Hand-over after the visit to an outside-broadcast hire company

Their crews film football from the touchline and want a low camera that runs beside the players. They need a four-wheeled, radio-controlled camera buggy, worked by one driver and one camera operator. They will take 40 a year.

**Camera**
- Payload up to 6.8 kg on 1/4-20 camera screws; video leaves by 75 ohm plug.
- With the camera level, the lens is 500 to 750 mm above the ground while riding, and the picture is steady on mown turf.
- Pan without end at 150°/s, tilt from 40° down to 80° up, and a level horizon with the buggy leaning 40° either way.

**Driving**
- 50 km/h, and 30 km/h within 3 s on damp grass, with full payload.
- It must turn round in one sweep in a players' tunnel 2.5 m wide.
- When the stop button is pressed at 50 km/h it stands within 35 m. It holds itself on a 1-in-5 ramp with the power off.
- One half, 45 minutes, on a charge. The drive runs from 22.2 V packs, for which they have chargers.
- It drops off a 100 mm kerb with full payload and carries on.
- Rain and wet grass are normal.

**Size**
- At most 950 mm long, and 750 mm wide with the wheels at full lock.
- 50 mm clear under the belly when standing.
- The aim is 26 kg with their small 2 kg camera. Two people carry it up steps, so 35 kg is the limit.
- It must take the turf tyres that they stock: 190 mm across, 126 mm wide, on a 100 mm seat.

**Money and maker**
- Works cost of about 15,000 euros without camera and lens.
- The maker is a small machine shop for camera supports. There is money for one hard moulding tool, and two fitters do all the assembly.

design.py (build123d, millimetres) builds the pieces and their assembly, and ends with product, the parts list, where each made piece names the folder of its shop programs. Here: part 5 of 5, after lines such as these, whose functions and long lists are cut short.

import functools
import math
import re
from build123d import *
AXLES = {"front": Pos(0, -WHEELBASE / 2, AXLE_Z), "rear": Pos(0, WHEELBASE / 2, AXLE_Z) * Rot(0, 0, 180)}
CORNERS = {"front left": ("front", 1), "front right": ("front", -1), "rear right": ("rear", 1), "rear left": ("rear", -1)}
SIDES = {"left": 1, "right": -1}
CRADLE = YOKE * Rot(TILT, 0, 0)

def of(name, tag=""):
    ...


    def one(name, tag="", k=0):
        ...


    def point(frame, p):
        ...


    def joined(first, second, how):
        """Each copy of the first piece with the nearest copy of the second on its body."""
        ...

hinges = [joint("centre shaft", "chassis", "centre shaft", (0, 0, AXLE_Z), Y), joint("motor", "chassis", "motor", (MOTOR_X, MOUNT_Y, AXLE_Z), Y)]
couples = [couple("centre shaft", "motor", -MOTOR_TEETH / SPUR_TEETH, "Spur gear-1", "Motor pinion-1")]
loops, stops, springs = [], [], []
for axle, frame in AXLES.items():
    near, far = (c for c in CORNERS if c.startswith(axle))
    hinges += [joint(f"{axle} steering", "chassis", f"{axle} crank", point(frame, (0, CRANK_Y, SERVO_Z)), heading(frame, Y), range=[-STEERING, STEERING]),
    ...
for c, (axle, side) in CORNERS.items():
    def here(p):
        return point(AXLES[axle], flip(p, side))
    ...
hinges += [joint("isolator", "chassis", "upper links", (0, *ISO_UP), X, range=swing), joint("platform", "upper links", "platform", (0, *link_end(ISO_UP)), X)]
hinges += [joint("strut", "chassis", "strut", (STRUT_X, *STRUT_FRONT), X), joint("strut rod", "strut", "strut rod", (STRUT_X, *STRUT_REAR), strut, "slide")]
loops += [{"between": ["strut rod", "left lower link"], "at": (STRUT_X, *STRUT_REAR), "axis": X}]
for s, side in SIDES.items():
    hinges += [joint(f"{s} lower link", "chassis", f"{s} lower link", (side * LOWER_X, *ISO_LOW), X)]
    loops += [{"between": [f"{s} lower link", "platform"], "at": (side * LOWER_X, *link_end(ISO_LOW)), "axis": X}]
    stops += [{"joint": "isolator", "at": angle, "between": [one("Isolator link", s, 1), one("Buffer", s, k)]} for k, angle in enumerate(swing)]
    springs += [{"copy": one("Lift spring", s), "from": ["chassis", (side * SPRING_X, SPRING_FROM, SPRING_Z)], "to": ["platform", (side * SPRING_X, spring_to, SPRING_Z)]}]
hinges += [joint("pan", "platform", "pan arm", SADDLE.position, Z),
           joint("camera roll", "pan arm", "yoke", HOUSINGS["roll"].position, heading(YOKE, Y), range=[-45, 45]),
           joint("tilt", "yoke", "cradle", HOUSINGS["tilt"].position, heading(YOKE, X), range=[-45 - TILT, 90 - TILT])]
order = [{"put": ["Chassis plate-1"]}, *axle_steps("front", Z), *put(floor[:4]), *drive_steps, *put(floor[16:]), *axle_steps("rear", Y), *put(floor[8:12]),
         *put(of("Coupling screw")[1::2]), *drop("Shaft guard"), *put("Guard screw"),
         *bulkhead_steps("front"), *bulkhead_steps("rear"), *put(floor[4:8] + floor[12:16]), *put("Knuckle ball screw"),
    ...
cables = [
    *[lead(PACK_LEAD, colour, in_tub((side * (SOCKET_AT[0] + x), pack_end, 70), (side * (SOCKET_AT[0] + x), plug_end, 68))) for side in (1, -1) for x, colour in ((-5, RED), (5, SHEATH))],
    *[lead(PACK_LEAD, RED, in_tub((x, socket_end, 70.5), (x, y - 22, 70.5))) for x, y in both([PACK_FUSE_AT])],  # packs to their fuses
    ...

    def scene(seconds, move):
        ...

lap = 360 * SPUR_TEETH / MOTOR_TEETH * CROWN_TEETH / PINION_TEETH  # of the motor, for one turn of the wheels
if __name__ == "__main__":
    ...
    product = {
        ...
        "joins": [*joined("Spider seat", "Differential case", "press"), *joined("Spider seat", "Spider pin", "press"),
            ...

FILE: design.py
                  *joined(["Supply seal-1", "Motor seal-1"], "Grommet", "press"), *joined("Grommet", "Deck", "press"), *joined("Shaft sleeve", "Half shaft", "glue"),
                  *joined("Gear pin", "Drive cup", "press"), *joined("Cross pin", "Joint barrel", "press"),
                  *joined("Hexagon pin", "Stub axle", "press"), *joined(of("Ball head")[4:], "Shaft sleeve", "glue"), *joined("Rod guide", "Damper body", "press"),
                  *joined(of("Case bearing outer")[::2], "Case cover", "press"), *joined(of("Case bearing outer")[1::2], "Axle case", "press"),
                  *joined(of("Case bearing inner")[::2], "Crown wheel", "press"), *joined(of("Case bearing inner")[1::2], "Differential case", "press"),
                  *joined(of("Pinion bearing outer") + of("Head bearing outer"), "Pinion plate", "press"),
                  ["Shaft bearing outer-1", "Motor mount-1", "press"], ["Shaft bearing outer-2", "Brake mount-1", "press"],
                  *joined("Shaft bearing inner", "Centre shaft", "press"),  # a push fit with retaining compound
                  *joined("Hub bearing outer", "Knuckle", "press"), *joined("Pivot bearing outer", "Isolator link", "press"),
                  *joined("Tyre", "Rim", "glue"), *joined("Door pad", "Side door", "glue"), *joined("Wheel disc", "Rim", "snap"),
                  *joined("Deck standoff", "Deck", "press"), *joined("Base standoff", "Base floor", "press"), *joined("Drive receiver", "Deck", "glue"), *joined("Head receiver", "Base floor", "glue"),
                  *joined("Shell insert", "Base shell", "press"), *joined("Latch insert", "Base shell", "press"), *joined("Hatch insert", "Base shell", "press"),
                  *joined(["Screen-1", "Side aerial-1", "Rear aerial-1", *of("Battery contact")], "Base shell", "glue"),
                  *[join for size, tags in (("Large", ("pan", "roll")), ("Small", ("tilt",))) for j in tags for join in (
                      *joined(of(f"{size} stator", j), f"{size} housing", "glue"), *joined(of(f"{size} rotor", j), "Joint shaft", "glue"),
                      *joined(of("Output bearing outer", j), f"{size} housing", "press"), *joined(of("Tail bearing outer", j) + of("Lead sleeve", j), f"{size} shield", "press"))],
                  *joined(of("Roll stop") + of("Tilt stop"), "Stop post", "press"), *joined("Yoke plug", "Roll yoke", "press"),
                  *joined("Shoulder cap", "Base shell", "press"), *joined("Sender aerial", "Video sender", "press"),
                  *joined(of("Cable bush") + of("Rotor sleeve"), "Joint shaft", "press"), *joined("Arm pin", "Left arm half", "press"),
                  *joined("Right arm half", "Left arm half", "glue"),
                  *joined("Encoder ring", "Shaft nut", "glue"), *joined("Slip rotor", "Rotor sleeve", "press"), *joined("Inertial sensor", "Camera bar", "glue"),
                  *joined(["Camera-1", "Cover top-1"], "Cover pad", "glue"),  # hook-and-loop tape
                  *joined(["Cover chin-1", "Cover tail-1"], "Cover top", "sew")],  # sewn along one side and closed by hook-and-loop along the other
        "joints": hinges, "loops": loops, "couples": couples, "stops": stops, "springs": springs, "cables": cables, "order": order,
        "bends": [*[[one("Bump stop", c), one("Damper body", c)] for c in CORNERS], *[[one("Cushion", s), one("Isolator link", s, 1)] for s in SIDES]],
        "rolls": {"along": [0, -1, 0], "wheels": [[f"{c} wheel", one("Tyre", c)] for c in CORNERS], "driven_by": "rear left wheel"},  # the motor drives all four
        "drives": [{"joint": "motor", "by": ["Drive motor-1", "Drive rotor-1"], "rated": 1.0, "peak": 1.8, "speed": 106000, "brake": True},
                   *[{"joint": f"{a} steering", "by": [one("Servo", a), one("Servo horn", a)], "rated": 4, "peak": 6, "speed": 300} for a in AXLES],  # 42 degrees here turn the wheels 28
                   {"joint": "pan", "by": ["Large stator-1", "Large rotor-1"], "rated": 1.7, "peak": 3.4, "speed": 180},
                   {"joint": "camera roll", "by": ["Large stator-2", "Large rotor-2"], "rated": 1.7, "peak": 3.4, "speed": 100},
                   {"joint": "tilt", "by": ["Small stator-1", "Small rotor-1"], "rated": 0.95, "peak": 1.9, "speed": 180}],
        "tools": [{"on": "Camera plate-1", "at": point(CRADLE, (10, 0, 2)), "payload_kg": 6.8}],  # where the three slides put its centre, to balance the head
        "carries": [{"on": ["Camera plate-1"], "newtons": 67}],
        "show": [scene(2, {"motor": lap, "pan": -70, "tilt": 20}),
                 scene(2, {"motor": 2 * lap, "front steering": 25, "rear steering": -25, "pan": -190, "camera roll": 20, "isolator": -10}),
                 scene(1.5, {"motor": 3 * lap, "front steering": -25, "rear steering": 25, "camera roll": -20, "tilt": 70, "isolator": 10}),
                 scene(2, {"motor": 4 * lap, "front steering": 0, "rear steering": 0, "pan": -360, "camera roll": 0, "tilt": 0, "isolator": 0})],
        "spec": {"grams": 26000, "volts": 22.2},
    }
